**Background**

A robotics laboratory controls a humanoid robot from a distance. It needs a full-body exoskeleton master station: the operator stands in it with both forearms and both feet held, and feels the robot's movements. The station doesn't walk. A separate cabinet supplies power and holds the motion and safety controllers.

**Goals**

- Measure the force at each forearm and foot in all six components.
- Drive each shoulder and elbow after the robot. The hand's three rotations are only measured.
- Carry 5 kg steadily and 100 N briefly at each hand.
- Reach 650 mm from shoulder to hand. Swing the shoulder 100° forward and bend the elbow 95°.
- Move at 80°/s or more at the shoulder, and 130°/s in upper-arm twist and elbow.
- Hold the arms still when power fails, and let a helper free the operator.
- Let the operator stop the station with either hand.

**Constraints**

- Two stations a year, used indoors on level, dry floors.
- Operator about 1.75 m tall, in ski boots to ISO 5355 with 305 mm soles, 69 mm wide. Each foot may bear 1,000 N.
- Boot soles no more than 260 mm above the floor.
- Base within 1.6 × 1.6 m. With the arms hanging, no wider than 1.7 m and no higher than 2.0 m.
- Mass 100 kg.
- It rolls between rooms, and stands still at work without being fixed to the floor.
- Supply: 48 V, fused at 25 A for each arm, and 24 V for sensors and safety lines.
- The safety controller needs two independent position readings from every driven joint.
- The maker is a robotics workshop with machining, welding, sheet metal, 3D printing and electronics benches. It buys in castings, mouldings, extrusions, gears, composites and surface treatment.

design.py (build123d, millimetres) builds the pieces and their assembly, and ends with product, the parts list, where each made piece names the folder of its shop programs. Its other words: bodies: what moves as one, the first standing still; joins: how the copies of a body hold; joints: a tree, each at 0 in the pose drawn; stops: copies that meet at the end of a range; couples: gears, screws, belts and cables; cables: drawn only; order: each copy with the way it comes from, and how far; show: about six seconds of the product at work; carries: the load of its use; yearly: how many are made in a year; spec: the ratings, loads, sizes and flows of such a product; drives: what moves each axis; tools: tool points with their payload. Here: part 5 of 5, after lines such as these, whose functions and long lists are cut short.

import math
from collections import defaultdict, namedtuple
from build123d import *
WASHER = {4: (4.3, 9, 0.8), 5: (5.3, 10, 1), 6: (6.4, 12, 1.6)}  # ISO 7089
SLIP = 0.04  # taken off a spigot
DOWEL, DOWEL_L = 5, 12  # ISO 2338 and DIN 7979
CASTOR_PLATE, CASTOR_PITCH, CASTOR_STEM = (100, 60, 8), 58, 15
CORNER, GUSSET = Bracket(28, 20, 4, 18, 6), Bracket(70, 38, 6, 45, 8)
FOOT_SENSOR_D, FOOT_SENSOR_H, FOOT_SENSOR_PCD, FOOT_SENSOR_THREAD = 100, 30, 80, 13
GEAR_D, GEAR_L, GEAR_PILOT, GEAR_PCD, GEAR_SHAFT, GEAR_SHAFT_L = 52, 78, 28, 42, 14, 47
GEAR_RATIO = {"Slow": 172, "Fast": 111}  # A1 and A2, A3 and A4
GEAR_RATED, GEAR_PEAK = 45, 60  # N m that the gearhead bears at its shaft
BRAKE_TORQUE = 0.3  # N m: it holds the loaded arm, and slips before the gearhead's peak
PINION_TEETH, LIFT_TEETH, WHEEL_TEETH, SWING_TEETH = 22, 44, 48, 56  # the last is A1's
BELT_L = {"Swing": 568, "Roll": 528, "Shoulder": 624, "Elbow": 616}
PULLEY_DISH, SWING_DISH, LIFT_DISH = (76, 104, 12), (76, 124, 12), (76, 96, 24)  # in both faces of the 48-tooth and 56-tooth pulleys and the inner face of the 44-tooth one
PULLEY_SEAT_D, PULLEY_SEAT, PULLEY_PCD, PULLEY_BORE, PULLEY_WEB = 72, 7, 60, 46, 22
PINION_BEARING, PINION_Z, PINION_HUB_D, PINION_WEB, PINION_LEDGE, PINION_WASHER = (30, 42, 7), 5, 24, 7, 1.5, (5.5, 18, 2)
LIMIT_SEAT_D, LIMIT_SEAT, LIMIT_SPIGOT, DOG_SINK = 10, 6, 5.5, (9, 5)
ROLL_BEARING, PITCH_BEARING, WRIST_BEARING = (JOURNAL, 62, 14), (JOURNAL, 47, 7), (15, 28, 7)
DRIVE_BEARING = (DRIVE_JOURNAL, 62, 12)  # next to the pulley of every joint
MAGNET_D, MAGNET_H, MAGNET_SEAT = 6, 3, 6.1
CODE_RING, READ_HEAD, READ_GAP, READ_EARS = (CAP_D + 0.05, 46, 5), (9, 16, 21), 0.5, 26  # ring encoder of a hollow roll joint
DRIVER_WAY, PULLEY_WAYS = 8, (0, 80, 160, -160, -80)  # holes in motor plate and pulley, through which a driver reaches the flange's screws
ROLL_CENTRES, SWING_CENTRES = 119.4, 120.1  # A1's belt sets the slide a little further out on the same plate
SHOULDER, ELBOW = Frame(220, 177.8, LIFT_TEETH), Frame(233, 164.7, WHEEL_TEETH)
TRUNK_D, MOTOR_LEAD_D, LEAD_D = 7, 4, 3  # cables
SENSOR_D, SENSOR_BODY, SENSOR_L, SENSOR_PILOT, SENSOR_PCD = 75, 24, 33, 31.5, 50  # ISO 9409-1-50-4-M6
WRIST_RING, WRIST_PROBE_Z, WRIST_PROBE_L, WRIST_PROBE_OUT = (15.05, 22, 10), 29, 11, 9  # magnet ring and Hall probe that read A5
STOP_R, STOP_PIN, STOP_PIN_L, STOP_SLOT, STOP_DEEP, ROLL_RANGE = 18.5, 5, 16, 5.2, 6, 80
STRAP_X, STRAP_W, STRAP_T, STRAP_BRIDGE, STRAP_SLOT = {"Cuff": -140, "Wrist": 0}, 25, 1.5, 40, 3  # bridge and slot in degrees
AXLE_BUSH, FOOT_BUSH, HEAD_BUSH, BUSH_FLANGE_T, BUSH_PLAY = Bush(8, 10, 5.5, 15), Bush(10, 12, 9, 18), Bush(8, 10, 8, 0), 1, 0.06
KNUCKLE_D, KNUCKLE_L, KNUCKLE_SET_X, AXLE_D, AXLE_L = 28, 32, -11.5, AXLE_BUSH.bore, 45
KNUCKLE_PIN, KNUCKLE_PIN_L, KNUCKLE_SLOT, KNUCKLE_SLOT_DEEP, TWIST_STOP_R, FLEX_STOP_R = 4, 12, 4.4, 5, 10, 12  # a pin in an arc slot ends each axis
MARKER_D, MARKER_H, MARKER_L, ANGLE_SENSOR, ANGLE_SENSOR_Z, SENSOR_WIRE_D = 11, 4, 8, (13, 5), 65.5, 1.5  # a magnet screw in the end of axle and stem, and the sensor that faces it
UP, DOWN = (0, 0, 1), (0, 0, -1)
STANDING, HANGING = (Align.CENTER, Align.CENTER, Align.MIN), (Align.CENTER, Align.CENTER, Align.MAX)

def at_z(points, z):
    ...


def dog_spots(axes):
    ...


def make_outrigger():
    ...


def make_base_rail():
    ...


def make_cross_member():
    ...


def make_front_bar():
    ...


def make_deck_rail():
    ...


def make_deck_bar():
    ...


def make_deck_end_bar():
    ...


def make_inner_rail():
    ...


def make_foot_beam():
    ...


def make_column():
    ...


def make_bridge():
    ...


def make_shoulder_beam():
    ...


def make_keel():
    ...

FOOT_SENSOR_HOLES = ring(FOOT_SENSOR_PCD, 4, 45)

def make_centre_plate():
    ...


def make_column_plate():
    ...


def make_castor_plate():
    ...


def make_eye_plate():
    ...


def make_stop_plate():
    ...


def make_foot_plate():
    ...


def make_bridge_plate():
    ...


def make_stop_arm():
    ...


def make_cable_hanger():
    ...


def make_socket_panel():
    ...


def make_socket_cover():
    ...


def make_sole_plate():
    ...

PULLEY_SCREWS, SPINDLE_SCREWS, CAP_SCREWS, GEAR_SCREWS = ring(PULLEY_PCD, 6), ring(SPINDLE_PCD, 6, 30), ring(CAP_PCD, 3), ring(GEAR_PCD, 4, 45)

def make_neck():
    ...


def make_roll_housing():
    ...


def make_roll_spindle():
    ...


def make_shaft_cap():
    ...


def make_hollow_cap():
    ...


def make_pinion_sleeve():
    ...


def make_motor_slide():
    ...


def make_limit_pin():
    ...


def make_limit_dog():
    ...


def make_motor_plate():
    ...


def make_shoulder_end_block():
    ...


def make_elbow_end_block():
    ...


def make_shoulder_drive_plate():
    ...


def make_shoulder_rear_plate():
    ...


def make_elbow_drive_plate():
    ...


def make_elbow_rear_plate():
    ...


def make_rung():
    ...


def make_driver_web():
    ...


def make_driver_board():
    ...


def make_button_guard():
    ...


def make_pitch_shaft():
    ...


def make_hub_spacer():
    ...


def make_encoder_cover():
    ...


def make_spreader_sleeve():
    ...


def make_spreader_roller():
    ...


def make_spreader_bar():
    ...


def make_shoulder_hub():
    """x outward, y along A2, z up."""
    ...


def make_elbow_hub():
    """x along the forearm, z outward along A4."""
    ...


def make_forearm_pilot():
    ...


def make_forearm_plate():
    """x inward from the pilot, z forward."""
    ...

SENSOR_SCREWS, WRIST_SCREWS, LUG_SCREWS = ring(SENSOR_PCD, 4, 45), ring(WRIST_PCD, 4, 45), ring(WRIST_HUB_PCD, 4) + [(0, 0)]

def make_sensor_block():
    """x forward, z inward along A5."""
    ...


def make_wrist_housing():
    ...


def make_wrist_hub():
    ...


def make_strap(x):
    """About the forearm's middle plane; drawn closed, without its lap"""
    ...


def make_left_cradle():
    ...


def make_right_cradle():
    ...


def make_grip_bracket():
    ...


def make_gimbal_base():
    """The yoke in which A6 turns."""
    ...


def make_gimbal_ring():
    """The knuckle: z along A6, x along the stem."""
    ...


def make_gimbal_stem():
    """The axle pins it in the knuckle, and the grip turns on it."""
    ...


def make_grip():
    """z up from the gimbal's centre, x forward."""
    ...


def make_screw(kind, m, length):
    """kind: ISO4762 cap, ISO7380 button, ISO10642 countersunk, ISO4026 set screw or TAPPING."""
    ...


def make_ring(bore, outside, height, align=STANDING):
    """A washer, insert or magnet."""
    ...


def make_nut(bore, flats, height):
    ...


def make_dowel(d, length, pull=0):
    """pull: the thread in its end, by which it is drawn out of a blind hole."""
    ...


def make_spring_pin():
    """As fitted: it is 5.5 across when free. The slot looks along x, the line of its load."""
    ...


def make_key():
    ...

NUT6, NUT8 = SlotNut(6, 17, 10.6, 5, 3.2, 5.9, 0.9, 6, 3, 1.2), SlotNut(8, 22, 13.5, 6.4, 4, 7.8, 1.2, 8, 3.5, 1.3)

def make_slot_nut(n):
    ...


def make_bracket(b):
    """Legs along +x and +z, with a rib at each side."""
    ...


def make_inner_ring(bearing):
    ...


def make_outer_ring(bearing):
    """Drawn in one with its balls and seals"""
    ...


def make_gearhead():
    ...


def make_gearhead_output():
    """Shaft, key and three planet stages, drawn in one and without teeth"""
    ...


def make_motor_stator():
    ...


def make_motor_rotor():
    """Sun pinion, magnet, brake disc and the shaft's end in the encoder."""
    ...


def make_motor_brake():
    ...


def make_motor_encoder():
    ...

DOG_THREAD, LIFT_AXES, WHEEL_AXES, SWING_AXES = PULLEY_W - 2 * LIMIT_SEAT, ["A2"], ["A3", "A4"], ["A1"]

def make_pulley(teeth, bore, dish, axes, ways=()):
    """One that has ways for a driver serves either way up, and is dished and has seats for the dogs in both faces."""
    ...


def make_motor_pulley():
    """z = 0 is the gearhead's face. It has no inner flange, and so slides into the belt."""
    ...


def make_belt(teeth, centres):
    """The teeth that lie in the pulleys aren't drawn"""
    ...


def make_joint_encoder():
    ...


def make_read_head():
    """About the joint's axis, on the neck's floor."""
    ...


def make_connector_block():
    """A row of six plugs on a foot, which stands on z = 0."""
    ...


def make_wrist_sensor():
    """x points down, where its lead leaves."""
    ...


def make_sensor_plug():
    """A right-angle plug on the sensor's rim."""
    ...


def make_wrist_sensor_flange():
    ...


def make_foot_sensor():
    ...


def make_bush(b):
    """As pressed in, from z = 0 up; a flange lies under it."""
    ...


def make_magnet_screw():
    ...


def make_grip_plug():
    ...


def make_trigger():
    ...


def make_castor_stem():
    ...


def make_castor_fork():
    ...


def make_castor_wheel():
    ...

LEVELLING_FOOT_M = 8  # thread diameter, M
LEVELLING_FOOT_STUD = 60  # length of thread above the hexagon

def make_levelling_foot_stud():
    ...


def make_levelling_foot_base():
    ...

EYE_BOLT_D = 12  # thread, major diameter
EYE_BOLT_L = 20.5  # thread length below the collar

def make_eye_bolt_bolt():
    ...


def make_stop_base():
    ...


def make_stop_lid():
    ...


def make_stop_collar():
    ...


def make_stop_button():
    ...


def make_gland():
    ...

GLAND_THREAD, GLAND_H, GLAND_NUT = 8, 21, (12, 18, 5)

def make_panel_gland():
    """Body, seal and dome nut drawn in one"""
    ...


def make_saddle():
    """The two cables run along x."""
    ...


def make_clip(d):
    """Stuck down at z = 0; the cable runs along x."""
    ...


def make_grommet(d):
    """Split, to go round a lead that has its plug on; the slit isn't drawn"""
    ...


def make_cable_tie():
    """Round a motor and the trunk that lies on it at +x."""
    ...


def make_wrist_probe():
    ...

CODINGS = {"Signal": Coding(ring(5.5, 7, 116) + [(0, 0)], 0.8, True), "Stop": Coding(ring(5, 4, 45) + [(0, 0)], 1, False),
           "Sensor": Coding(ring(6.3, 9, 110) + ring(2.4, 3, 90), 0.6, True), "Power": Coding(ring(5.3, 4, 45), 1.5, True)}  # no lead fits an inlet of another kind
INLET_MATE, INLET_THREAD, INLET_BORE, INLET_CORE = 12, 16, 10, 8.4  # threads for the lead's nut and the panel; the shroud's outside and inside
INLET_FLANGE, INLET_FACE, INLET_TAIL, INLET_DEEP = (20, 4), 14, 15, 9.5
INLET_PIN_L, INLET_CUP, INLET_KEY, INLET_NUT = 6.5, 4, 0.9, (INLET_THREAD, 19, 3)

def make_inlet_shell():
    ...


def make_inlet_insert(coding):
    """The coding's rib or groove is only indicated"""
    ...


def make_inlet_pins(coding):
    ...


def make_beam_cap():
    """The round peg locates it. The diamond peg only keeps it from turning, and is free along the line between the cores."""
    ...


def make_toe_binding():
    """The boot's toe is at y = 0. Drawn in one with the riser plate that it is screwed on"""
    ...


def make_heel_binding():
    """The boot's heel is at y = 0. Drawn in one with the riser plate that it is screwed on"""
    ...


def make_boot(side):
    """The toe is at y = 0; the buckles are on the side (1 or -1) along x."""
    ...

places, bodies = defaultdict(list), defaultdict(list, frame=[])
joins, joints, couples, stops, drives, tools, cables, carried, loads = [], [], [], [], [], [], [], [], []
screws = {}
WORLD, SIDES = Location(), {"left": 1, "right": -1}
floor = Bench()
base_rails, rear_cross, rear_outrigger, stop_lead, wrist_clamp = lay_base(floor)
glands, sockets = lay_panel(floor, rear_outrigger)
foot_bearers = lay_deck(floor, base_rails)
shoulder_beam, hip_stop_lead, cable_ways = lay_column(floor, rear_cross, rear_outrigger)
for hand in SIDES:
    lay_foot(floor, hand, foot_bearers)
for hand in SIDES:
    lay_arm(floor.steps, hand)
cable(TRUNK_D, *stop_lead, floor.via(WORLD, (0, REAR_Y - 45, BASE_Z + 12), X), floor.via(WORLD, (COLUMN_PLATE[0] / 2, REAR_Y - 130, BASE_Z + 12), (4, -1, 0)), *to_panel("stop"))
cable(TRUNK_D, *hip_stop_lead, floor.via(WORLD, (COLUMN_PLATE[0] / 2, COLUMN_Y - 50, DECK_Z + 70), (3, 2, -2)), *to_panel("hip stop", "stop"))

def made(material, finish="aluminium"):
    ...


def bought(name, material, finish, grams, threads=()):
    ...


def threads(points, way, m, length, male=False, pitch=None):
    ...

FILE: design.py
def slot_nut(n, grams):
    return bought(f"T-slot nut for profile, slot {n.thread}, M{n.thread}, drop-in with ball, steel", "mild steel", "zinc steel", grams, threads([(0, 0, n.rib)], DOWN, n.thread, n.rib + n.thick))


def belt(name, grams):
    """The gearhead's peak is 2.1 kN on the pinion."""
    return bought(f"timing belt round-tooth 8 mm, 25 wide, polyurethane with carbon cords, 3 kN working pull, endless, {BELT_L[name]} long", "polyurethane rubber", "black rubber", grams)


def bush(b, grams):
    return bought(f"dry-running polymer {'flanged' if b.flange else 'plain'} bush {b.bore} x {b.outside} x {b.long}, ISO 3547", "PA6-GF30", "dark grey plastic", grams)


def panel_socket(kind, name):
    return {f"{kind} socket": bought(name, "brass", "nickel", 18, SOCKET_THREAD),
            f"{kind} socket insert": bought(name, "PA6", "black plastic", 2),
            f"{kind} socket contacts": bought(name, "brass", "gold", 1.13),
            f"{kind} socket nut": bought(name, "brass", "nickel", 2.8, SOCKET_NUT_THREAD)}


def gear_motor(gear):
    unit = f"planetary gearbox 52 mm, {GEAR_RATIO[gear]} to 1, {GEAR_RATED} N m, with brushless motor 48 V 200 W, spring brake 24 V {BRAKE_TORQUE} N m and encoder"
    return {f"{gear} gearhead": bought(unit, "alloy steel", "blackened steel", 400, threads(at_z(GEAR_SCREWS, 0), DOWN, 5, 11)),
            f"{gear} gearhead output": bought(unit, "alloy steel", "bright steel", 370, threads([(0, 0, GEAR_SHAFT_L)], DOWN, 5, 12.5)),
            f"{gear} motor stator": bought(unit, "steel and copper", "black paint", 380),
            f"{gear} motor rotor": bought(unit, "steel with neodymium magnets", "bright steel", 130),
            f"{gear} motor brake": bought(unit, "mild steel", "blackened steel", 150),
            f"{gear} motor encoder": bought(unit, "PBT", "black plastic", 20)}


EXTRUDED, MACHINED, STRONG = made("aluminium 6063-T6"), made("aluminium 6061-T6"), made("aluminium 7075-T6")
CASTOR = "swivel castor 40 x 18 polyurethane, stem M8 x 15, 60 kg"
STOP = "emergency stop station 68 x 68, 40 mm head, 2 NC"
WRIST_SENSOR = "six-axis force sensor 75 x 33, 1000 N, 100 N m, 24 V"
RING_ENCODER = "magnetic absolute ring encoder, ring 40 x 46 x 5, 17 bit, SSI, 5 V"
FOOT = "levelling foot M8 x 60, base 40, 200 kg"
PANEL_GLAND = "nylon screw gland M12 x 1.5 with locknut, for a 7 mm cable"
STRAP = "hook-and-loop strap, nylon webbing 25 wide; its lap tears open at a pull of 300 N"
SOCKET_THREAD = threads([(0, 0, -INLET_TAIL)], UP, INLET_THREAD, INLET_TAIL, male=True, pitch=1.5)
SOCKET_NUT_THREAD = threads([(0, 0, 0)], UP, INLET_THREAD, INLET_NUT[2], pitch=1.5)
PIECES = {
    **dict.fromkeys(["Outrigger", "Base rail", "Cross member", "Front bar", "Deck rail", "Deck bar", "Deck end bar", "Inner rail", "Foot beam", "Column", "Bridge", "Shoulder beam", "Keel"], EXTRUDED),
    **dict.fromkeys(["Column plate", "Castor plate", "Eye plate", "Stop plate", "Foot plate", "Sole plate", "Bridge plate", "Neck", "Roll housing", "Shaft cap", "Hollow cap", "Motor plate",
                     "Shoulder end block", "Elbow end block", "Shoulder drive plate", "Shoulder rear plate", "Elbow drive plate", "Elbow rear plate", "Rung", "Hub spacer", "Encoder cover",
                     "Spreader bar", "Shoulder hub", "Elbow hub", "Forearm plate", "Sensor block", "Wrist housing", "Motor slide", "Stop arm", "Cable hanger", "Gimbal ring"], MACHINED),
    **dict.fromkeys(["Roll spindle", "Pitch shaft", "Wrist hub", "Pinion sleeve"], STRONG),
    "Centre plate": made("aluminium 5052-H32"),
    "Socket panel": made("aluminium 5052-H32"),
    "Socket cover": made("aluminium 5052-H32"),
    "Driver web": made("aluminium 6061-T6", "black anodised aluminium"),
    "Spreader sleeve": made("stainless steel 303", "stainless steel"),
    "Spreader roller": made("acetal (POM)", "white plastic"),
    "Forearm pilot": made("stainless steel 303", "grey steel"),
    "Left cradle": made("PETG", "#101a78 plastic"),
    "Right cradle": made("PETG", "#101a78 plastic"),
    "Grip bracket": made("PETG", "black plastic"),
    "Grip": made("PETG", "black plastic"),
    "Driver board": made("FR4", "black plastic"),
    "Button guard": made("PETG", "black plastic"),
    "Gimbal base": made("aluminium 6061-T6", "black anodised aluminium"),
    "Gimbal stem": made("stainless steel 303", "stainless steel"),
    **dict.fromkeys(["Limit pin", "Limit dog"], made("alloy steel 42CrMo4", "blackened steel")),
}
PIECES = {name: {"folder": name.lower().replace(" ", "_"), **piece} for name, piece in PIECES.items()} | {
    **{name: {"bought": f"{kind} {name.split()[-1]}", "finish": "zinc steel"} for name, (kind, _, _) in screws.items()},
    "Slot nut M6": slot_nut(NUT6, 6.1),
    "Slot nut M8": slot_nut(NUT8, 12.6),
    **{f"Washer M{m}": {"bought": f"ISO7089 M{m}"} for m in WASHER},
    "Earth nut": {"bought": "ISO4032 M5"},
    "Lock nut": {"bought": "ISO4035 M8"},
    "Insert M4": {"bought": "INSERT M4x8"},
    "Dowel": {"bought": f"ISO2338 {DOWEL}x{DOWEL_L}"},
    "Spring pin": bought(f"slotted spring pin ISO 8752 {DOWEL} x {DOWEL_L}, heavy duty, 17.54 kN", "spring steel", "oiled spring steel", 1.1),
    "Pull dowel": bought(f"hardened dowel pin {DOWEL} m6 x {DOWEL_L} with a pulling thread M3, DIN 7979", "hardened steel", "bright steel", 1.5),
    "Stop pin": bought(f"hardened dowel pin {STOP_PIN} m6 x {STOP_PIN_L}, steel, ISO 8734", "hardened steel", "bright steel", 2.4),
    "Knuckle pin": bought(f"hardened dowel pin {KNUCKLE_PIN} m6 x {KNUCKLE_PIN_L}, steel, ISO 8734", "hardened steel", "bright steel", 1.2),
    "Knuckle axle": bought(f"hardened dowel pin {AXLE_D} m6 x {AXLE_L} with a pulling thread M5, DIN 7979", "hardened steel", "bright steel", 16, threads([(0, 0, AXLE_L)], DOWN, 5, 10)),
    "Pinion washer": bought("extra large washer ISO7094 M5, 18 x 2, zinc steel", "mild steel", "zinc steel", 3.6),
    "Encoder magnet": {"bought": "MAGNET 6x3"},  # magnetised across its diameter
    "Wrist washer": bought("large or penny washer ISO7093 M6, 18 x 1.6, zinc steel", "mild steel", "zinc steel", 2.8),
    "Hub key": bought("parallel key DIN6885 A 10 x 8 x 50, steel C45", "steel C45", "bright steel", 30),
    "Corner bracket": bought("corner bracket for slot 6 profile, 28 x 28 x 20, die-cast", "aluminium A380", "dark grey paint", 16),
    "Column gusset": bought("corner bracket for slot 8 profile, 70 x 70 x 38, die-cast", "aluminium A380", "aluminium", 120),
    "Beam cap": bought("end cap for profile 40 x 80", "PA6", "light grey plastic", 15),
    "Roll bearing outer ring": bought("ball bearing 6007-2RS C3, 35 x 62 x 14", "bearing steel", "bright steel", 105),
    "Roll bearing inner ring": bought("ball bearing 6007-2RS C3, 35 x 62 x 14", "bearing steel", "bright steel", 50),
    "Pitch bearing outer ring": bought("ball bearing 6807-2RS C3, 35 x 47 x 7", "bearing steel", "bright steel", 19),
    "Pitch bearing inner ring": bought("ball bearing 6807-2RS C3, 35 x 47 x 7", "bearing steel", "bright steel", 11),
    "Drive bearing outer ring": bought("ball bearing 6908-2RS C3, 40 x 62 x 12", "bearing steel", "bright steel", 74),
    "Drive bearing inner ring": bought("ball bearing 6908-2RS C3, 40 x 62 x 12", "bearing steel", "bright steel", 38),
    "Pinion bearing outer ring": bought("ball bearing 6806-2RS C3, 30 x 42 x 7", "bearing steel", "bright steel", 16),
    "Pinion bearing inner ring": bought("ball bearing 6806-2RS C3, 30 x 42 x 7", "bearing steel", "bright steel", 10),
    "Wrist bearing outer ring": {"bought": "BEARING 6902"},
    "Wrist bearing inner ring": {"bought": "BEARING 6902"},
    **gear_motor("Slow"),
    **gear_motor("Fast"),
    "Motor pulley": bought("timing pulley HTD 8M, 22 teeth, 25 mm belt, one flange, recessed, bored and keyed to order", "aluminium 7075-T6", "aluminium", 112),
    "Lift pulley": bought("timing pulley HTD 8M, 44 teeth, 25 mm belt, webbed, bored, drilled and tapped to order", "aluminium 7075-T6", "aluminium", 525,
                          threads(at_z(dog_spots(LIFT_AXES), LIMIT_SEAT), UP, 5, DOG_THREAD)),
    "Joint pulley": bought("timing pulley HTD 8M, 48 teeth, 25 mm belt, webbed, bored, drilled and tapped to order", "aluminium 7075-T6", "aluminium", 497,
                           threads(at_z(dog_spots(WHEEL_AXES), LIMIT_SEAT), UP, 5, DOG_THREAD)),
    "Swing pulley": bought("timing pulley HTD 8M, 56 teeth, 25 mm belt, webbed, bored, drilled and tapped to order", "aluminium 7075-T6", "aluminium", 590,
                           threads(at_z(dog_spots(SWING_AXES), LIMIT_SEAT), UP, 5, DOG_THREAD)),
    "Swing belt": belt("Swing", 67),
    "Roll belt": belt("Roll", 62),
    "Shoulder belt": belt("Shoulder", 73),
    "Elbow belt": belt("Elbow", 72),
    "Joint encoder": bought("magnetic absolute encoder 26 mm, 14 bit, SSI, 5 V", "PBT", "black plastic", 14),
    "Read head": bought(RING_ENCODER, "PBT", "black plastic", 6),
    "Code ring": bought(RING_ENCODER, "bonded ferrite", "dark grey plastic", 8),
    "Wrist magnet": bought("magnet ring 15 x 22 x 10, two poles, magnetised across its diameter", "bonded ferrite", "dark grey plastic", 8),

    "Wrist probe": bought("Hall angle probe M8 with flats, for a two-pole magnet ring, 5 V", "brass", "black plastic", 8, threads([(0, 0, WRIST_PROBE_OUT)], DOWN, 8, WRIST_PROBE_OUT + WRIST_PROBE_L, male=True)),
    "Connector block": bought("plug-in terminal block, 6 keyed plugs, 250 V 32 A", "PA6", "black plastic", 45),
    "Wrist sensor": bought(WRIST_SENSOR, "aluminium 7075-T6", "#a83a48 paint", 200, threads(at_z(SENSOR_SCREWS, 0), UP, 6, 9)),
    "Wrist sensor flange": bought(WRIST_SENSOR, "aluminium 7075-T6", "aluminium", 80, threads(at_z(WRIST_SCREWS, SENSOR_L), DOWN, 5, 8)),
    "Sensor plug": bought(WRIST_SENSOR, "TPU", "black plastic", 6),
    "Foot sensor": bought("six-axis force sensor 100 x 30, 6800 N, 400 N m, 24 V", "stainless steel", "stainless steel", 1050,
                          threads(at_z(FOOT_SENSOR_HOLES, 0), UP, 8, FOOT_SENSOR_THREAD) + threads(at_z(FOOT_SENSOR_HOLES, FOOT_SENSOR_H), DOWN, 8, FOOT_SENSOR_THREAD)),
    "Axle bush": bush(AXLE_BUSH, 0.4),
    "Foot bush": bush(FOOT_BUSH, 0.7),
    "Head bush": bush(HEAD_BUSH, 0.3),
    "Magnet screw": bought("position marker screw M5 x 8, stainless, with a two-pole magnet in its flanged head", "stainless steel", "stainless steel", 3, threads([(0, 0, 0)], DOWN, 5, MARKER_L, male=True)),
    "Angle sensor": bought("Hall angle sensor 13 x 5, on-axis, potted, 5 V", "PBT", "black plastic", 2),
    "Grip plug": bought("ribbed hole plug for a 13 mm hole", "LDPE", "black plastic", 0.4),
    **{strap + " strap": bought(STRAP, "fabric", "black fabric", 9) | {"flexible": True} for strap in STRAP_X},
    "Trigger": bought("three-position enabling switch 16 mm with flange, two channels, IEC 60947-5-8, 24 V 1 A", "PA6", "black plastic", 10),
    "Castor stem": bought(CASTOR, "zinc steel", "zinc steel", 25, threads([(0, 0, 0)], UP, 8, CASTOR_STEM, male=True)),
    "Castor fork": bought(CASTOR, "zinc steel", "zinc steel", 55),
    "Castor wheel": bought(CASTOR, "polyurethane", "black rubber", 25),
    "Levelling foot stud": bought(FOOT, "zinc steel", "zinc steel", 32.1, threads([(0, 0, 0)], UP, LEVELLING_FOOT_M, LEVELLING_FOOT_STUD, male=True)),
    "Levelling foot base": bought(FOOT, "PA6", "light grey plastic", 6.7),
    "Eye bolt": bought("eye bolt DIN580 M12, 340 kg, stainless A2", "stainless steel", "stainless steel", 163, threads([(0, 0, -EYE_BOLT_L)], UP, EYE_BOLT_D, EYE_BOLT_L, male=True)),  # to lash it down
    "Stop box base": bought(STOP, "ABS", "grey plastic", 71),
    "Stop box lid": bought(STOP, "ABS", "yellow plastic", 40),
    "Stop collar": bought(STOP, "PA6", "black plastic", 14),
    "Stop button": bought(STOP, "PA6", "#5a1418 plastic", 14),
    "Cable gland": bought("push-in nylon gland for an M20 entry, 7 mm cable", "PA6", "black plastic", 8),
    "Panel gland": bought(PANEL_GLAND, "PA6", "light grey plastic", 3.9, threads([(0, 0, 0)], DOWN, 12, GLAND_THREAD, male=True, pitch=1.5)),
    "Panel gland nut": bought(PANEL_GLAND, "PA6", "light grey plastic", 1, threads([(0, 0, 0)], UP, 12, GLAND_NUT[2], pitch=1.5)),
    "Cable clamp": bought("twin cable clamp for two 7 mm cables, one screw to M8", "PA6", "black plastic", 4),
    "Small cable clip": bought("adhesive cable clip 14 x 14 for 4 mm cable", "PA6", "black plastic", 1),
    "Large cable clip": bought("adhesive cable clip 14 x 14 for 7 mm cable", "PA6", "black plastic", 1),
    "Trunk grommet": bought("split rubber grommet for an 18 mm hole, 7 mm cable", "rubber", "black rubber", 2),
    "Lead grommet": bought("split rubber grommet for an 18 mm hole, 3 mm cable", "rubber", "black rubber", 2.5),
    "Cable tie": bought("nylon cable tie, 3.6 wide, cut to length", "PA6", "black plastic", 0.9),
    **panel_socket("Power", "power inlet plug M12 L, male, 4 pins, panel, front mount, 63 V, 16 A a pin"),
    **panel_socket("Signal", "inlet plug M12 A, male, 8 pins, panel, front mount, 30 V, 2 A"),
    **panel_socket("Stop", "inlet plug M12 B, male, 5 pins, panel, front mount, 60 V, 4 A"),
    **panel_socket("Sensor", "inlet plug M12 A, male, 12 pins, panel, front mount, 30 V, 1.5 A"),
    "Toe binding": bought("ski binding toe clamp, ISO 9462", "PA6-GF30 and steel", "black plastic", 420),
    "Heel binding": bought("ski binding heel clamp, ISO 9462", "PA6-GF30 and steel", "black plastic", 620),
    "Left boot": bought("ski boot, left, sole 305, ISO 5355", "TPU", "black plastic", 1800),
    "Right boot": bought("ski boot, right, sole 305, ISO 5355", "TPU", "black plastic", 1800),
}


def both(**axes):
    return {f"{hand} {axis}": angle for hand in SIDES for axis, angle in axes.items()}


def copies(name, piece):
    return [place * piece for place in places[name]]


if __name__ == "__main__":
    assembly = Compound(children=[
        *copies("Outrigger", make_outrigger()),  # Outrigger
        *copies("Base rail", make_base_rail()),  # Base rail
        *copies("Cross member", make_cross_member()),  # Cross member
        *copies("Front bar", make_front_bar()),  # Front bar
        *copies("Deck rail", make_deck_rail()),  # Deck rail
        *copies("Deck bar", make_deck_bar()),  # Deck bar
        *copies("Deck end bar", make_deck_end_bar()),  # Deck end bar
        *copies("Inner rail", make_inner_rail()),  # Inner rail
        *copies("Foot beam", make_foot_beam()),  # Foot beam
        *copies("Column", make_column()),  # Column
        *copies("Bridge", make_bridge()),  # Bridge
        *copies("Shoulder beam", make_shoulder_beam()),  # Shoulder beam
        *copies("Keel", make_keel()),  # Keel
        *copies("Column plate", make_column_plate()),  # Column plate
        *copies("Castor plate", make_castor_plate()),  # Castor plate
        *copies("Eye plate", make_eye_plate()),  # Eye plate
        *copies("Stop plate", make_stop_plate()),  # Stop plate
        *copies("Foot plate", make_foot_plate()),  # Foot plate
        *copies("Sole plate", make_sole_plate()),  # Sole plate
        *copies("Bridge plate", make_bridge_plate()),  # Bridge plate
        *copies("Neck", make_neck()),  # Neck
        *copies("Roll housing", make_roll_housing()),  # Roll housing
        *copies("Shaft cap", make_shaft_cap()),  # Shaft cap
        *copies("Hollow cap", make_hollow_cap()),  # Hollow cap
        *copies("Motor plate", make_motor_plate()),  # Motor plate
        *copies("Shoulder end block", make_shoulder_end_block()),  # Shoulder end block
        *copies("Elbow end block", make_elbow_end_block()),  # Elbow end block
        *copies("Shoulder drive plate", make_shoulder_drive_plate()),  # Shoulder drive plate
        *copies("Shoulder rear plate", make_shoulder_rear_plate()),  # Shoulder rear plate
        *copies("Elbow drive plate", make_elbow_drive_plate()),  # Elbow drive plate
        *copies("Elbow rear plate", make_elbow_rear_plate()),  # Elbow rear plate
        *copies("Rung", make_rung()),  # Rung
        *copies("Hub spacer", make_hub_spacer()),  # Hub spacer
        *copies("Encoder cover", make_encoder_cover()),  # Encoder cover
        *copies("Spreader bar", make_spreader_bar()),  # Spreader bar
        *copies("Shoulder hub", make_shoulder_hub()),  # Shoulder hub
        *copies("Elbow hub", make_elbow_hub()),  # Elbow hub
        *copies("Forearm plate", make_forearm_plate()),  # Forearm plate
        *copies("Sensor block", make_sensor_block()),  # Sensor block
        *copies("Wrist housing", make_wrist_housing()),  # Wrist housing
        *copies("Motor slide", make_motor_slide()),  # Motor slide
        *copies("Stop arm", make_stop_arm()),  # Stop arm
        *copies("Roll spindle", make_roll_spindle()),  # Roll spindle
        *copies("Pitch shaft", make_pitch_shaft()),  # Pitch shaft
        *copies("Wrist hub", make_wrist_hub()),  # Wrist hub
        *copies("Pinion sleeve", make_pinion_sleeve()),  # Pinion sleeve
        *copies("Centre plate", make_centre_plate()),  # Centre plate
        *copies("Socket panel", make_socket_panel()),  # Socket panel
        *copies("Socket cover", make_socket_cover()),  # Socket cover
        *copies("Driver web", make_driver_web()),  # Driver web
        *copies("Spreader sleeve", make_spreader_sleeve()),  # Spreader sleeve
        *copies("Spreader roller", make_spreader_roller()),  # Spreader roller
        *copies("Forearm pilot", make_forearm_pilot()),  # Forearm pilot
        *copies("Left cradle", make_left_cradle()),  # Left cradle
        *copies("Right cradle", make_right_cradle()),  # Right cradle
        *copies("Grip bracket", make_grip_bracket()),  # Grip bracket
        *copies("Grip", make_grip()),  # Grip
        *copies("Driver board", make_driver_board()),  # Driver board
        *copies("Button guard", make_button_guard()),  # Button guard
        *copies("Cable hanger", make_cable_hanger()),  # Cable hanger
        *copies("Gimbal base", make_gimbal_base()),  # Gimbal base
        *copies("Gimbal ring", make_gimbal_ring()),  # Gimbal ring
        *copies("Gimbal stem", make_gimbal_stem()),  # Gimbal stem
        *copies("Limit pin", make_limit_pin()),  # Limit pin
        *copies("Limit dog", make_limit_dog()),  # Limit dog
        *copies("Slot nut M6", make_slot_nut(NUT6)),  # Slot nut M6
        *copies("Slot nut M8", make_slot_nut(NUT8)),  # Slot nut M8
        *copies("Washer M4", make_ring(*WASHER[4])),  # Washer M4
        *copies("Washer M5", make_ring(*WASHER[5])),  # Washer M5
        *copies("Washer M6", make_ring(*WASHER[6])),  # Washer M6
        *copies("Earth nut", make_nut(5, 8, 4.7)),  # Earth nut
        *copies("Lock nut", make_nut(8, 13, 4)),  # Lock nut
        *copies("Insert M4", make_ring(4, 5, 8, HANGING)),  # Insert M4
        *copies("Dowel", make_dowel(DOWEL, DOWEL_L)),  # Dowel
        *copies("Spring pin", make_spring_pin()),  # Spring pin
        *copies("Pull dowel", make_dowel(DOWEL, DOWEL_L, pull=3)),  # Pull dowel
        *copies("Stop pin", make_dowel(STOP_PIN, STOP_PIN_L)),  # Stop pin
        *copies("Knuckle pin", make_dowel(KNUCKLE_PIN, KNUCKLE_PIN_L)),  # Knuckle pin
        *copies("Knuckle axle", make_dowel(AXLE_D, AXLE_L, pull=5)),  # Knuckle axle
        *copies("Pinion washer", make_ring(*PINION_WASHER)),  # Pinion washer
        *copies("Encoder magnet", make_ring(0, MAGNET_D, MAGNET_H)),  # Encoder magnet
        *copies("Wrist washer", make_ring(6.4, 18, 1.6)),  # Wrist washer
        *copies("Hub key", make_key()),  # Hub key
        *copies("Corner bracket", make_bracket(CORNER)),  # Corner bracket
        *copies("Column gusset", make_bracket(GUSSET)),  # Column gusset
        *copies("Beam cap", make_beam_cap()),  # Beam cap
        *copies("Roll bearing outer ring", make_outer_ring(ROLL_BEARING)),  # Roll bearing outer ring
        *copies("Roll bearing inner ring", make_inner_ring(ROLL_BEARING)),  # Roll bearing inner ring
        *copies("Pitch bearing outer ring", make_outer_ring(PITCH_BEARING)),  # Pitch bearing outer ring
        *copies("Pitch bearing inner ring", make_inner_ring(PITCH_BEARING)),  # Pitch bearing inner ring
        *copies("Drive bearing outer ring", make_outer_ring(DRIVE_BEARING)),  # Drive bearing outer ring
        *copies("Drive bearing inner ring", make_inner_ring(DRIVE_BEARING)),  # Drive bearing inner ring
        *copies("Pinion bearing outer ring", make_outer_ring(PINION_BEARING)),  # Pinion bearing outer ring
        *copies("Pinion bearing inner ring", make_inner_ring(PINION_BEARING)),  # Pinion bearing inner ring
        *copies("Wrist bearing outer ring", make_outer_ring(WRIST_BEARING)),  # Wrist bearing outer ring
        *copies("Wrist bearing inner ring", make_inner_ring(WRIST_BEARING)),  # Wrist bearing inner ring
        *copies("Slow gearhead", make_gearhead()),  # Slow gearhead
        *copies("Slow gearhead output", make_gearhead_output()),  # Slow gearhead output
        *copies("Slow motor stator", make_motor_stator()),  # Slow motor stator
        *copies("Slow motor rotor", make_motor_rotor()),  # Slow motor rotor
        *copies("Slow motor brake", make_motor_brake()),  # Slow motor brake
        *copies("Slow motor encoder", make_motor_encoder()),  # Slow motor encoder
        *copies("Fast gearhead", make_gearhead()),  # Fast gearhead
        *copies("Fast gearhead output", make_gearhead_output()),  # Fast gearhead output
        *copies("Fast motor stator", make_motor_stator()),  # Fast motor stator
        *copies("Fast motor rotor", make_motor_rotor()),  # Fast motor rotor
        *copies("Fast motor brake", make_motor_brake()),  # Fast motor brake
        *copies("Fast motor encoder", make_motor_encoder()),  # Fast motor encoder
        *copies("Motor pulley", make_motor_pulley()),  # Motor pulley
        *copies("Lift pulley", make_pulley(LIFT_TEETH, 8, LIFT_DISH, LIFT_AXES)),  # Lift pulley
        *copies("Joint pulley", make_pulley(WHEEL_TEETH, PULLEY_BORE, PULLEY_DISH, WHEEL_AXES, PULLEY_WAYS)),  # Joint pulley
        *copies("Swing pulley", make_pulley(SWING_TEETH, PULLEY_BORE, SWING_DISH, SWING_AXES, PULLEY_WAYS)),  # Swing pulley
        *copies("Swing belt", make_belt(SWING_TEETH, SWING_CENTRES)),  # Swing belt
        *copies("Roll belt", make_belt(WHEEL_TEETH, ROLL_CENTRES)),  # Roll belt
        *copies("Shoulder belt", make_belt(SHOULDER.teeth, SHOULDER.centres)),  # Shoulder belt
        *copies("Elbow belt", make_belt(ELBOW.teeth, ELBOW.centres)),  # Elbow belt
        *copies("Joint encoder", make_joint_encoder()),  # Joint encoder
        *copies("Read head", make_read_head()),  # Read head
        *copies("Code ring", make_ring(*CODE_RING)),  # Code ring
        *copies("Wrist magnet", make_ring(*WRIST_RING)),  # Wrist magnet
        *copies("Wrist probe", make_wrist_probe()),  # Wrist probe
        *copies("Connector block", make_connector_block()),  # Connector block
        *copies("Wrist sensor", make_wrist_sensor()),  # Wrist sensor
        *copies("Wrist sensor flange", make_wrist_sensor_flange()),  # Wrist sensor flange
        *copies("Sensor plug", make_sensor_plug()),  # Sensor plug
        *copies("Foot sensor", make_foot_sensor()),  # Foot sensor
        *copies("Axle bush", make_bush(AXLE_BUSH)),  # Axle bush
        *copies("Foot bush", make_bush(FOOT_BUSH)),  # Foot bush
        *copies("Head bush", make_bush(HEAD_BUSH)),  # Head bush
        *copies("Magnet screw", make_magnet_screw()),  # Magnet screw
        *copies("Angle sensor", make_ring(0, ANGLE_SENSOR[0] - 2 * SLIP, ANGLE_SENSOR[1])),  # Angle sensor
        *copies("Grip plug", make_grip_plug()),  # Grip plug
        *copies("Cuff strap", make_strap(STRAP_X["Cuff"])),  # Cuff strap
        *copies("Wrist strap", make_strap(STRAP_X["Wrist"])),  # Wrist strap
        *copies("Trigger", make_trigger()),  # Trigger
        *copies("Castor stem", make_castor_stem()),  # Castor stem
        *copies("Castor fork", make_castor_fork()),  # Castor fork
        *copies("Castor wheel", make_castor_wheel()),  # Castor wheel
        *copies("Levelling foot stud", make_levelling_foot_stud()),  # Levelling foot stud
        *copies("Levelling foot base", make_levelling_foot_base()),  # Levelling foot base
        *copies("Eye bolt", make_eye_bolt_bolt()),  # Eye bolt
        *copies("Stop box base", make_stop_base()),  # Stop box base
        *copies("Stop box lid", make_stop_lid()),  # Stop box lid
        *copies("Stop collar", make_stop_collar()),  # Stop collar
        *copies("Stop button", make_stop_button()),  # Stop button
        *copies("Cable gland", make_gland()),  # Cable gland
        *copies("Panel gland", make_panel_gland()),  # Panel gland
        *copies("Panel gland nut", make_nut(*GLAND_NUT)),  # Panel gland nut
        *copies("Cable clamp", make_saddle()),  # Cable clamp
        *copies("Small cable clip", make_clip(MOTOR_LEAD_D)),  # Small cable clip
        *copies("Large cable clip", make_clip(TRUNK_D)),  # Large cable clip
        *copies("Trunk grommet", make_grommet(TRUNK_D)),  # Trunk grommet
        *copies("Lead grommet", make_grommet(LEAD_D)),  # Lead grommet
        *copies("Cable tie", make_cable_tie()),  # Cable tie
        *copies("Power socket", make_inlet_shell()),  # Power socket
        *copies("Power socket insert", make_inlet_insert(CODINGS["Power"])),  # Power socket insert
        *copies("Power socket contacts", make_inlet_pins(CODINGS["Power"])),  # Power socket contacts
        *copies("Power socket nut", make_nut(*INLET_NUT)),  # Power socket nut
        *copies("Signal socket", make_inlet_shell()),  # Signal socket
        *copies("Signal socket insert", make_inlet_insert(CODINGS["Signal"])),  # Signal socket insert
        *copies("Signal socket contacts", make_inlet_pins(CODINGS["Signal"])),  # Signal socket contacts
        *copies("Signal socket nut", make_nut(*INLET_NUT)),  # Signal socket nut
        *copies("Stop socket", make_inlet_shell()),  # Stop socket
        *copies("Stop socket insert", make_inlet_insert(CODINGS["Stop"])),  # Stop socket insert
        *copies("Stop socket contacts", make_inlet_pins(CODINGS["Stop"])),  # Stop socket contacts
        *copies("Stop socket nut", make_nut(*INLET_NUT)),  # Stop socket nut
        *copies("Sensor socket", make_inlet_shell()),  # Sensor socket
        *copies("Sensor socket insert", make_inlet_insert(CODINGS["Sensor"])),  # Sensor socket insert
        *copies("Sensor socket contacts", make_inlet_pins(CODINGS["Sensor"])),  # Sensor socket contacts
        *copies("Sensor socket nut", make_nut(*INLET_NUT)),  # Sensor socket nut
        *copies("Toe binding", make_toe_binding()),  # Toe binding
        *copies("Heel binding", make_heel_binding()),  # Heel binding
        *copies("Left boot", make_boot(1)),  # Left boot
        *copies("Right boot", make_boot(-1)),  # Right boot
        *copies("Countersunk screw M3x12", make_screw("ISO10642", 3, 12)),  # Countersunk screw M3x12
        *copies("Countersunk screw M4x16", make_screw("ISO10642", 4, 16)),  # Countersunk screw M4x16
        *copies("Countersunk screw M5x16", make_screw("ISO10642", 5, 16)),  # Countersunk screw M5x16
        *copies("Countersunk screw M8x20", make_screw("ISO10642", 8, 20)),  # Countersunk screw M8x20
        *copies("Countersunk screw M8x25", make_screw("ISO10642", 8, 25)),  # Countersunk screw M8x25
        *copies("Set screw M4x8", make_screw("ISO4026", 4, 8)),  # Set screw M4x8
        *copies("Set screw M4x20", make_screw("ISO4026", 4, 20)),  # Set screw M4x20
        *copies("Cap screw M3x8", make_screw("ISO4762", 3, 8)),  # Cap screw M3x8
        *copies("Cap screw M3x16", make_screw("ISO4762", 3, 16)),  # Cap screw M3x16
        *copies("Cap screw M3x35", make_screw("ISO4762", 3, 35)),  # Cap screw M3x35
        *copies("Cap screw M4x8", make_screw("ISO4762", 4, 8)),  # Cap screw M4x8
        *copies("Cap screw M4x16", make_screw("ISO4762", 4, 16)),  # Cap screw M4x16
        *copies("Cap screw M4x20", make_screw("ISO4762", 4, 20)),  # Cap screw M4x20
        *copies("Cap screw M4x35", make_screw("ISO4762", 4, 35)),  # Cap screw M4x35
        *copies("Cap screw M5x12", make_screw("ISO4762", 5, 12)),  # Cap screw M5x12
        *copies("Cap screw M5x14", make_screw("ISO4762", 5, 14)),  # Cap screw M5x14
        *copies("Cap screw M5x16", make_screw("ISO4762", 5, 16)),  # Cap screw M5x16
        *copies("Cap screw M5x20", make_screw("ISO4762", 5, 20)),  # Cap screw M5x20
        *copies("Cap screw M5x55", make_screw("ISO4762", 5, 55)),  # Cap screw M5x55
        *copies("Cap screw M6x12", make_screw("ISO4762", 6, 12)),  # Cap screw M6x12
        *copies("Cap screw M6x14", make_screw("ISO4762", 6, 14)),  # Cap screw M6x14
        *copies("Cap screw M6x16", make_screw("ISO4762", 6, 16)),  # Cap screw M6x16
        *copies("Cap screw M6x20", make_screw("ISO4762", 6, 20)),  # Cap screw M6x20
        *copies("Cap screw M6x25", make_screw("ISO4762", 6, 25)),  # Cap screw M6x25
        *copies("Cap screw M6x30", make_screw("ISO4762", 6, 30)),  # Cap screw M6x30
        *copies("Cap screw M6x40", make_screw("ISO4762", 6, 40)),  # Cap screw M6x40
        *copies("Cap screw M6x70", make_screw("ISO4762", 6, 70)),  # Cap screw M6x70
        *copies("Cap screw M8x16", make_screw("ISO4762", 8, 16)),  # Cap screw M8x16
        *copies("Cap screw M8x20", make_screw("ISO4762", 8, 20)),  # Cap screw M8x20
        *copies("Cap screw M8x25", make_screw("ISO4762", 8, 25)),  # Cap screw M8x25
        *copies("Cap screw M8x30", make_screw("ISO4762", 8, 30)),  # Cap screw M8x30
        *copies("Button screw M5x12", make_screw("ISO7380", 5, 12)),  # Button screw M5x12
        *copies("Button screw M5x20", make_screw("ISO7380", 5, 20)),  # Button screw M5x20
        *copies("Button screw M6x10", make_screw("ISO7380", 6, 10)),  # Button screw M6x10
        *copies("Tapping screw 2.9x9.5", make_screw("TAPPING", 2.9, 9.5)),  # Tapping screw 2.9x9.5
    ])

product = {
    "name": "Exoskeleton master station",
    "yearly": 2,
    "pieces": PIECES,
    "bodies": dict(bodies),
    "joins": joins,
    "joints": joints,
    "stops": stops,
    "couples": couples,
    "drives": drives,
    "tools": tools,
    # Rails, all from the control cabinet through the socket panel, whose stud earths the frame; its inlets are male, so that the cabinet's live leads end in sleeves:
    #   48 V to each arm ("power" socket, two 16 A pins a pole; 2.5 mm2 ETFE wire), behind the contactor and a 25 A fuse; the braking resistor hangs on the arms' side of the contactor.
    #   An arm draws 18.8 A at most steadily and 25.6 A at peak. It is chained A1 > A2 > A3 > A4 through the boards' 30 A "in" and "out" plugs and the two connector blocks; each board has a 10 A fuse.
    #   24 V, 1.5 A to each arm ("bus" socket, 2 A fuse), which no stop cuts: through a diode on each board it keeps logic and brake release alive without the 48 V.
    #   It follows the same chain ("bus in", "bus out") with the CAN pair and the four safety wires.
    #   Each arm has a CAN bus of its own, with 120 ohms at both ends: in the cabinet, and across pins 3 and 4 of the trigger's plug in "bus out" of the A4 board.
    #   24 V, 0.3 A to each force sensor. 5 V, 0.2 A is made on each board.
    # Motors A1 to A4 (48 V, 4.7 A, 7 A peak): the 10 A servo module on the joint's own board, "motor" socket, 4 mm lead. At A1 and A2 it stops at 5.8 A, the gearhead's 60 N m.
    #   The controller keeps 3 degrees off the hard stops, and forearm, cradle and grip 25 outside the operator's zone, which no stop of one axis can fence: two upright cylinders over the boots at y 620,
    #   an ellipse of 340 x 230 from z 950 to 1680 for his trunk and a circle of 260 on to z 2020 for his head. It yields to more than 100 N at a wrist sensor (ISO/TS 15066 allows 110 N on the abdomen).
    #   The cabinet's safety controller works the zone out twice, from the joint encoders and from the motor encoders, and drops the safety relay at its edge, before the arm touches him.
    #   The controller keeps the grips 25 off the column, the hip stop and the hanging cables too; there it counts a grip's whole sweep about A5 to A7, which no drive holds.
    # Brakes (24 V, 0.25 A, pulsed from 48 V): two MOSFETs in series, one from the module and one from the safety line, "brake" socket, 3 mm lead; the motor's encoder and Hall sensors share that plug, on a 3 mm lead
    #   of their own. To free the operator, a helper who bears the arm holds down both sunk buttons of a board. They carry 1 mA at 5 V to the gates of two more MOSFETs in series, which a third locks out
    #   while the motor rail is over 15 V: so the coil gets the 24 V only. The module reads both buttons and the coil, and won't enable with one stuck.
    # Joint encoders A1 to A4 (5 V, SSI): "encoder" socket, 3 mm lead. A5 probe, A6 and A7 Hall sensors (5 V): "grip" socket of the A4 board, two 3 mm leads.
    # Trigger (enabling switch, 3 mm lead): it plugs into "bus out" of the A4 board, where its two contacts close the safety relay's two feeds onto the two safe-torque-off lines.
    #   These run back past all four modules to the relay. Let go or squeezed through, either trigger takes the torque off, closes the brakes and drops the contactor of both arms.
    # Stop buttons, at the hip and on the base: two NC contacts each, in series at the "stop" socket, by 7 mm leads; the safety relay drops both feeds and the contactor, and the brakes close.
    # Wrist and foot sensors: a 7 mm lead each, to the panel.
    # A lead is drawn into its socket, without its plug, and the trunk's bundle of wires as one cable, into the power socket
    "cables": cables,
    "order": floor.steps,
    "carries": carried,
    "show": [
        {"move": both(A1=40, A2=3, A4=-40, A5=25, A6=45), "seconds": 1.4},
        {"move": both(A1=10, A2=20, A3=20, A4=10, A5=-10, A6=-30, A7=35), "seconds": 1.4},
        {"move": both(A2=5, A3=-15, A6=0, A7=-25) | {"left A1": 80, "left A4": -25, "right A1": -10, "right A4": 20}, "seconds": 1.8},
        {"move": both(A1=0, A2=0, A3=0, A4=0, A5=0, A7=0), "seconds": 1.9},
    ],
    "spec": {
        "grams": 100000,
        "volts": 48,
        "loads": loads,
    },
}
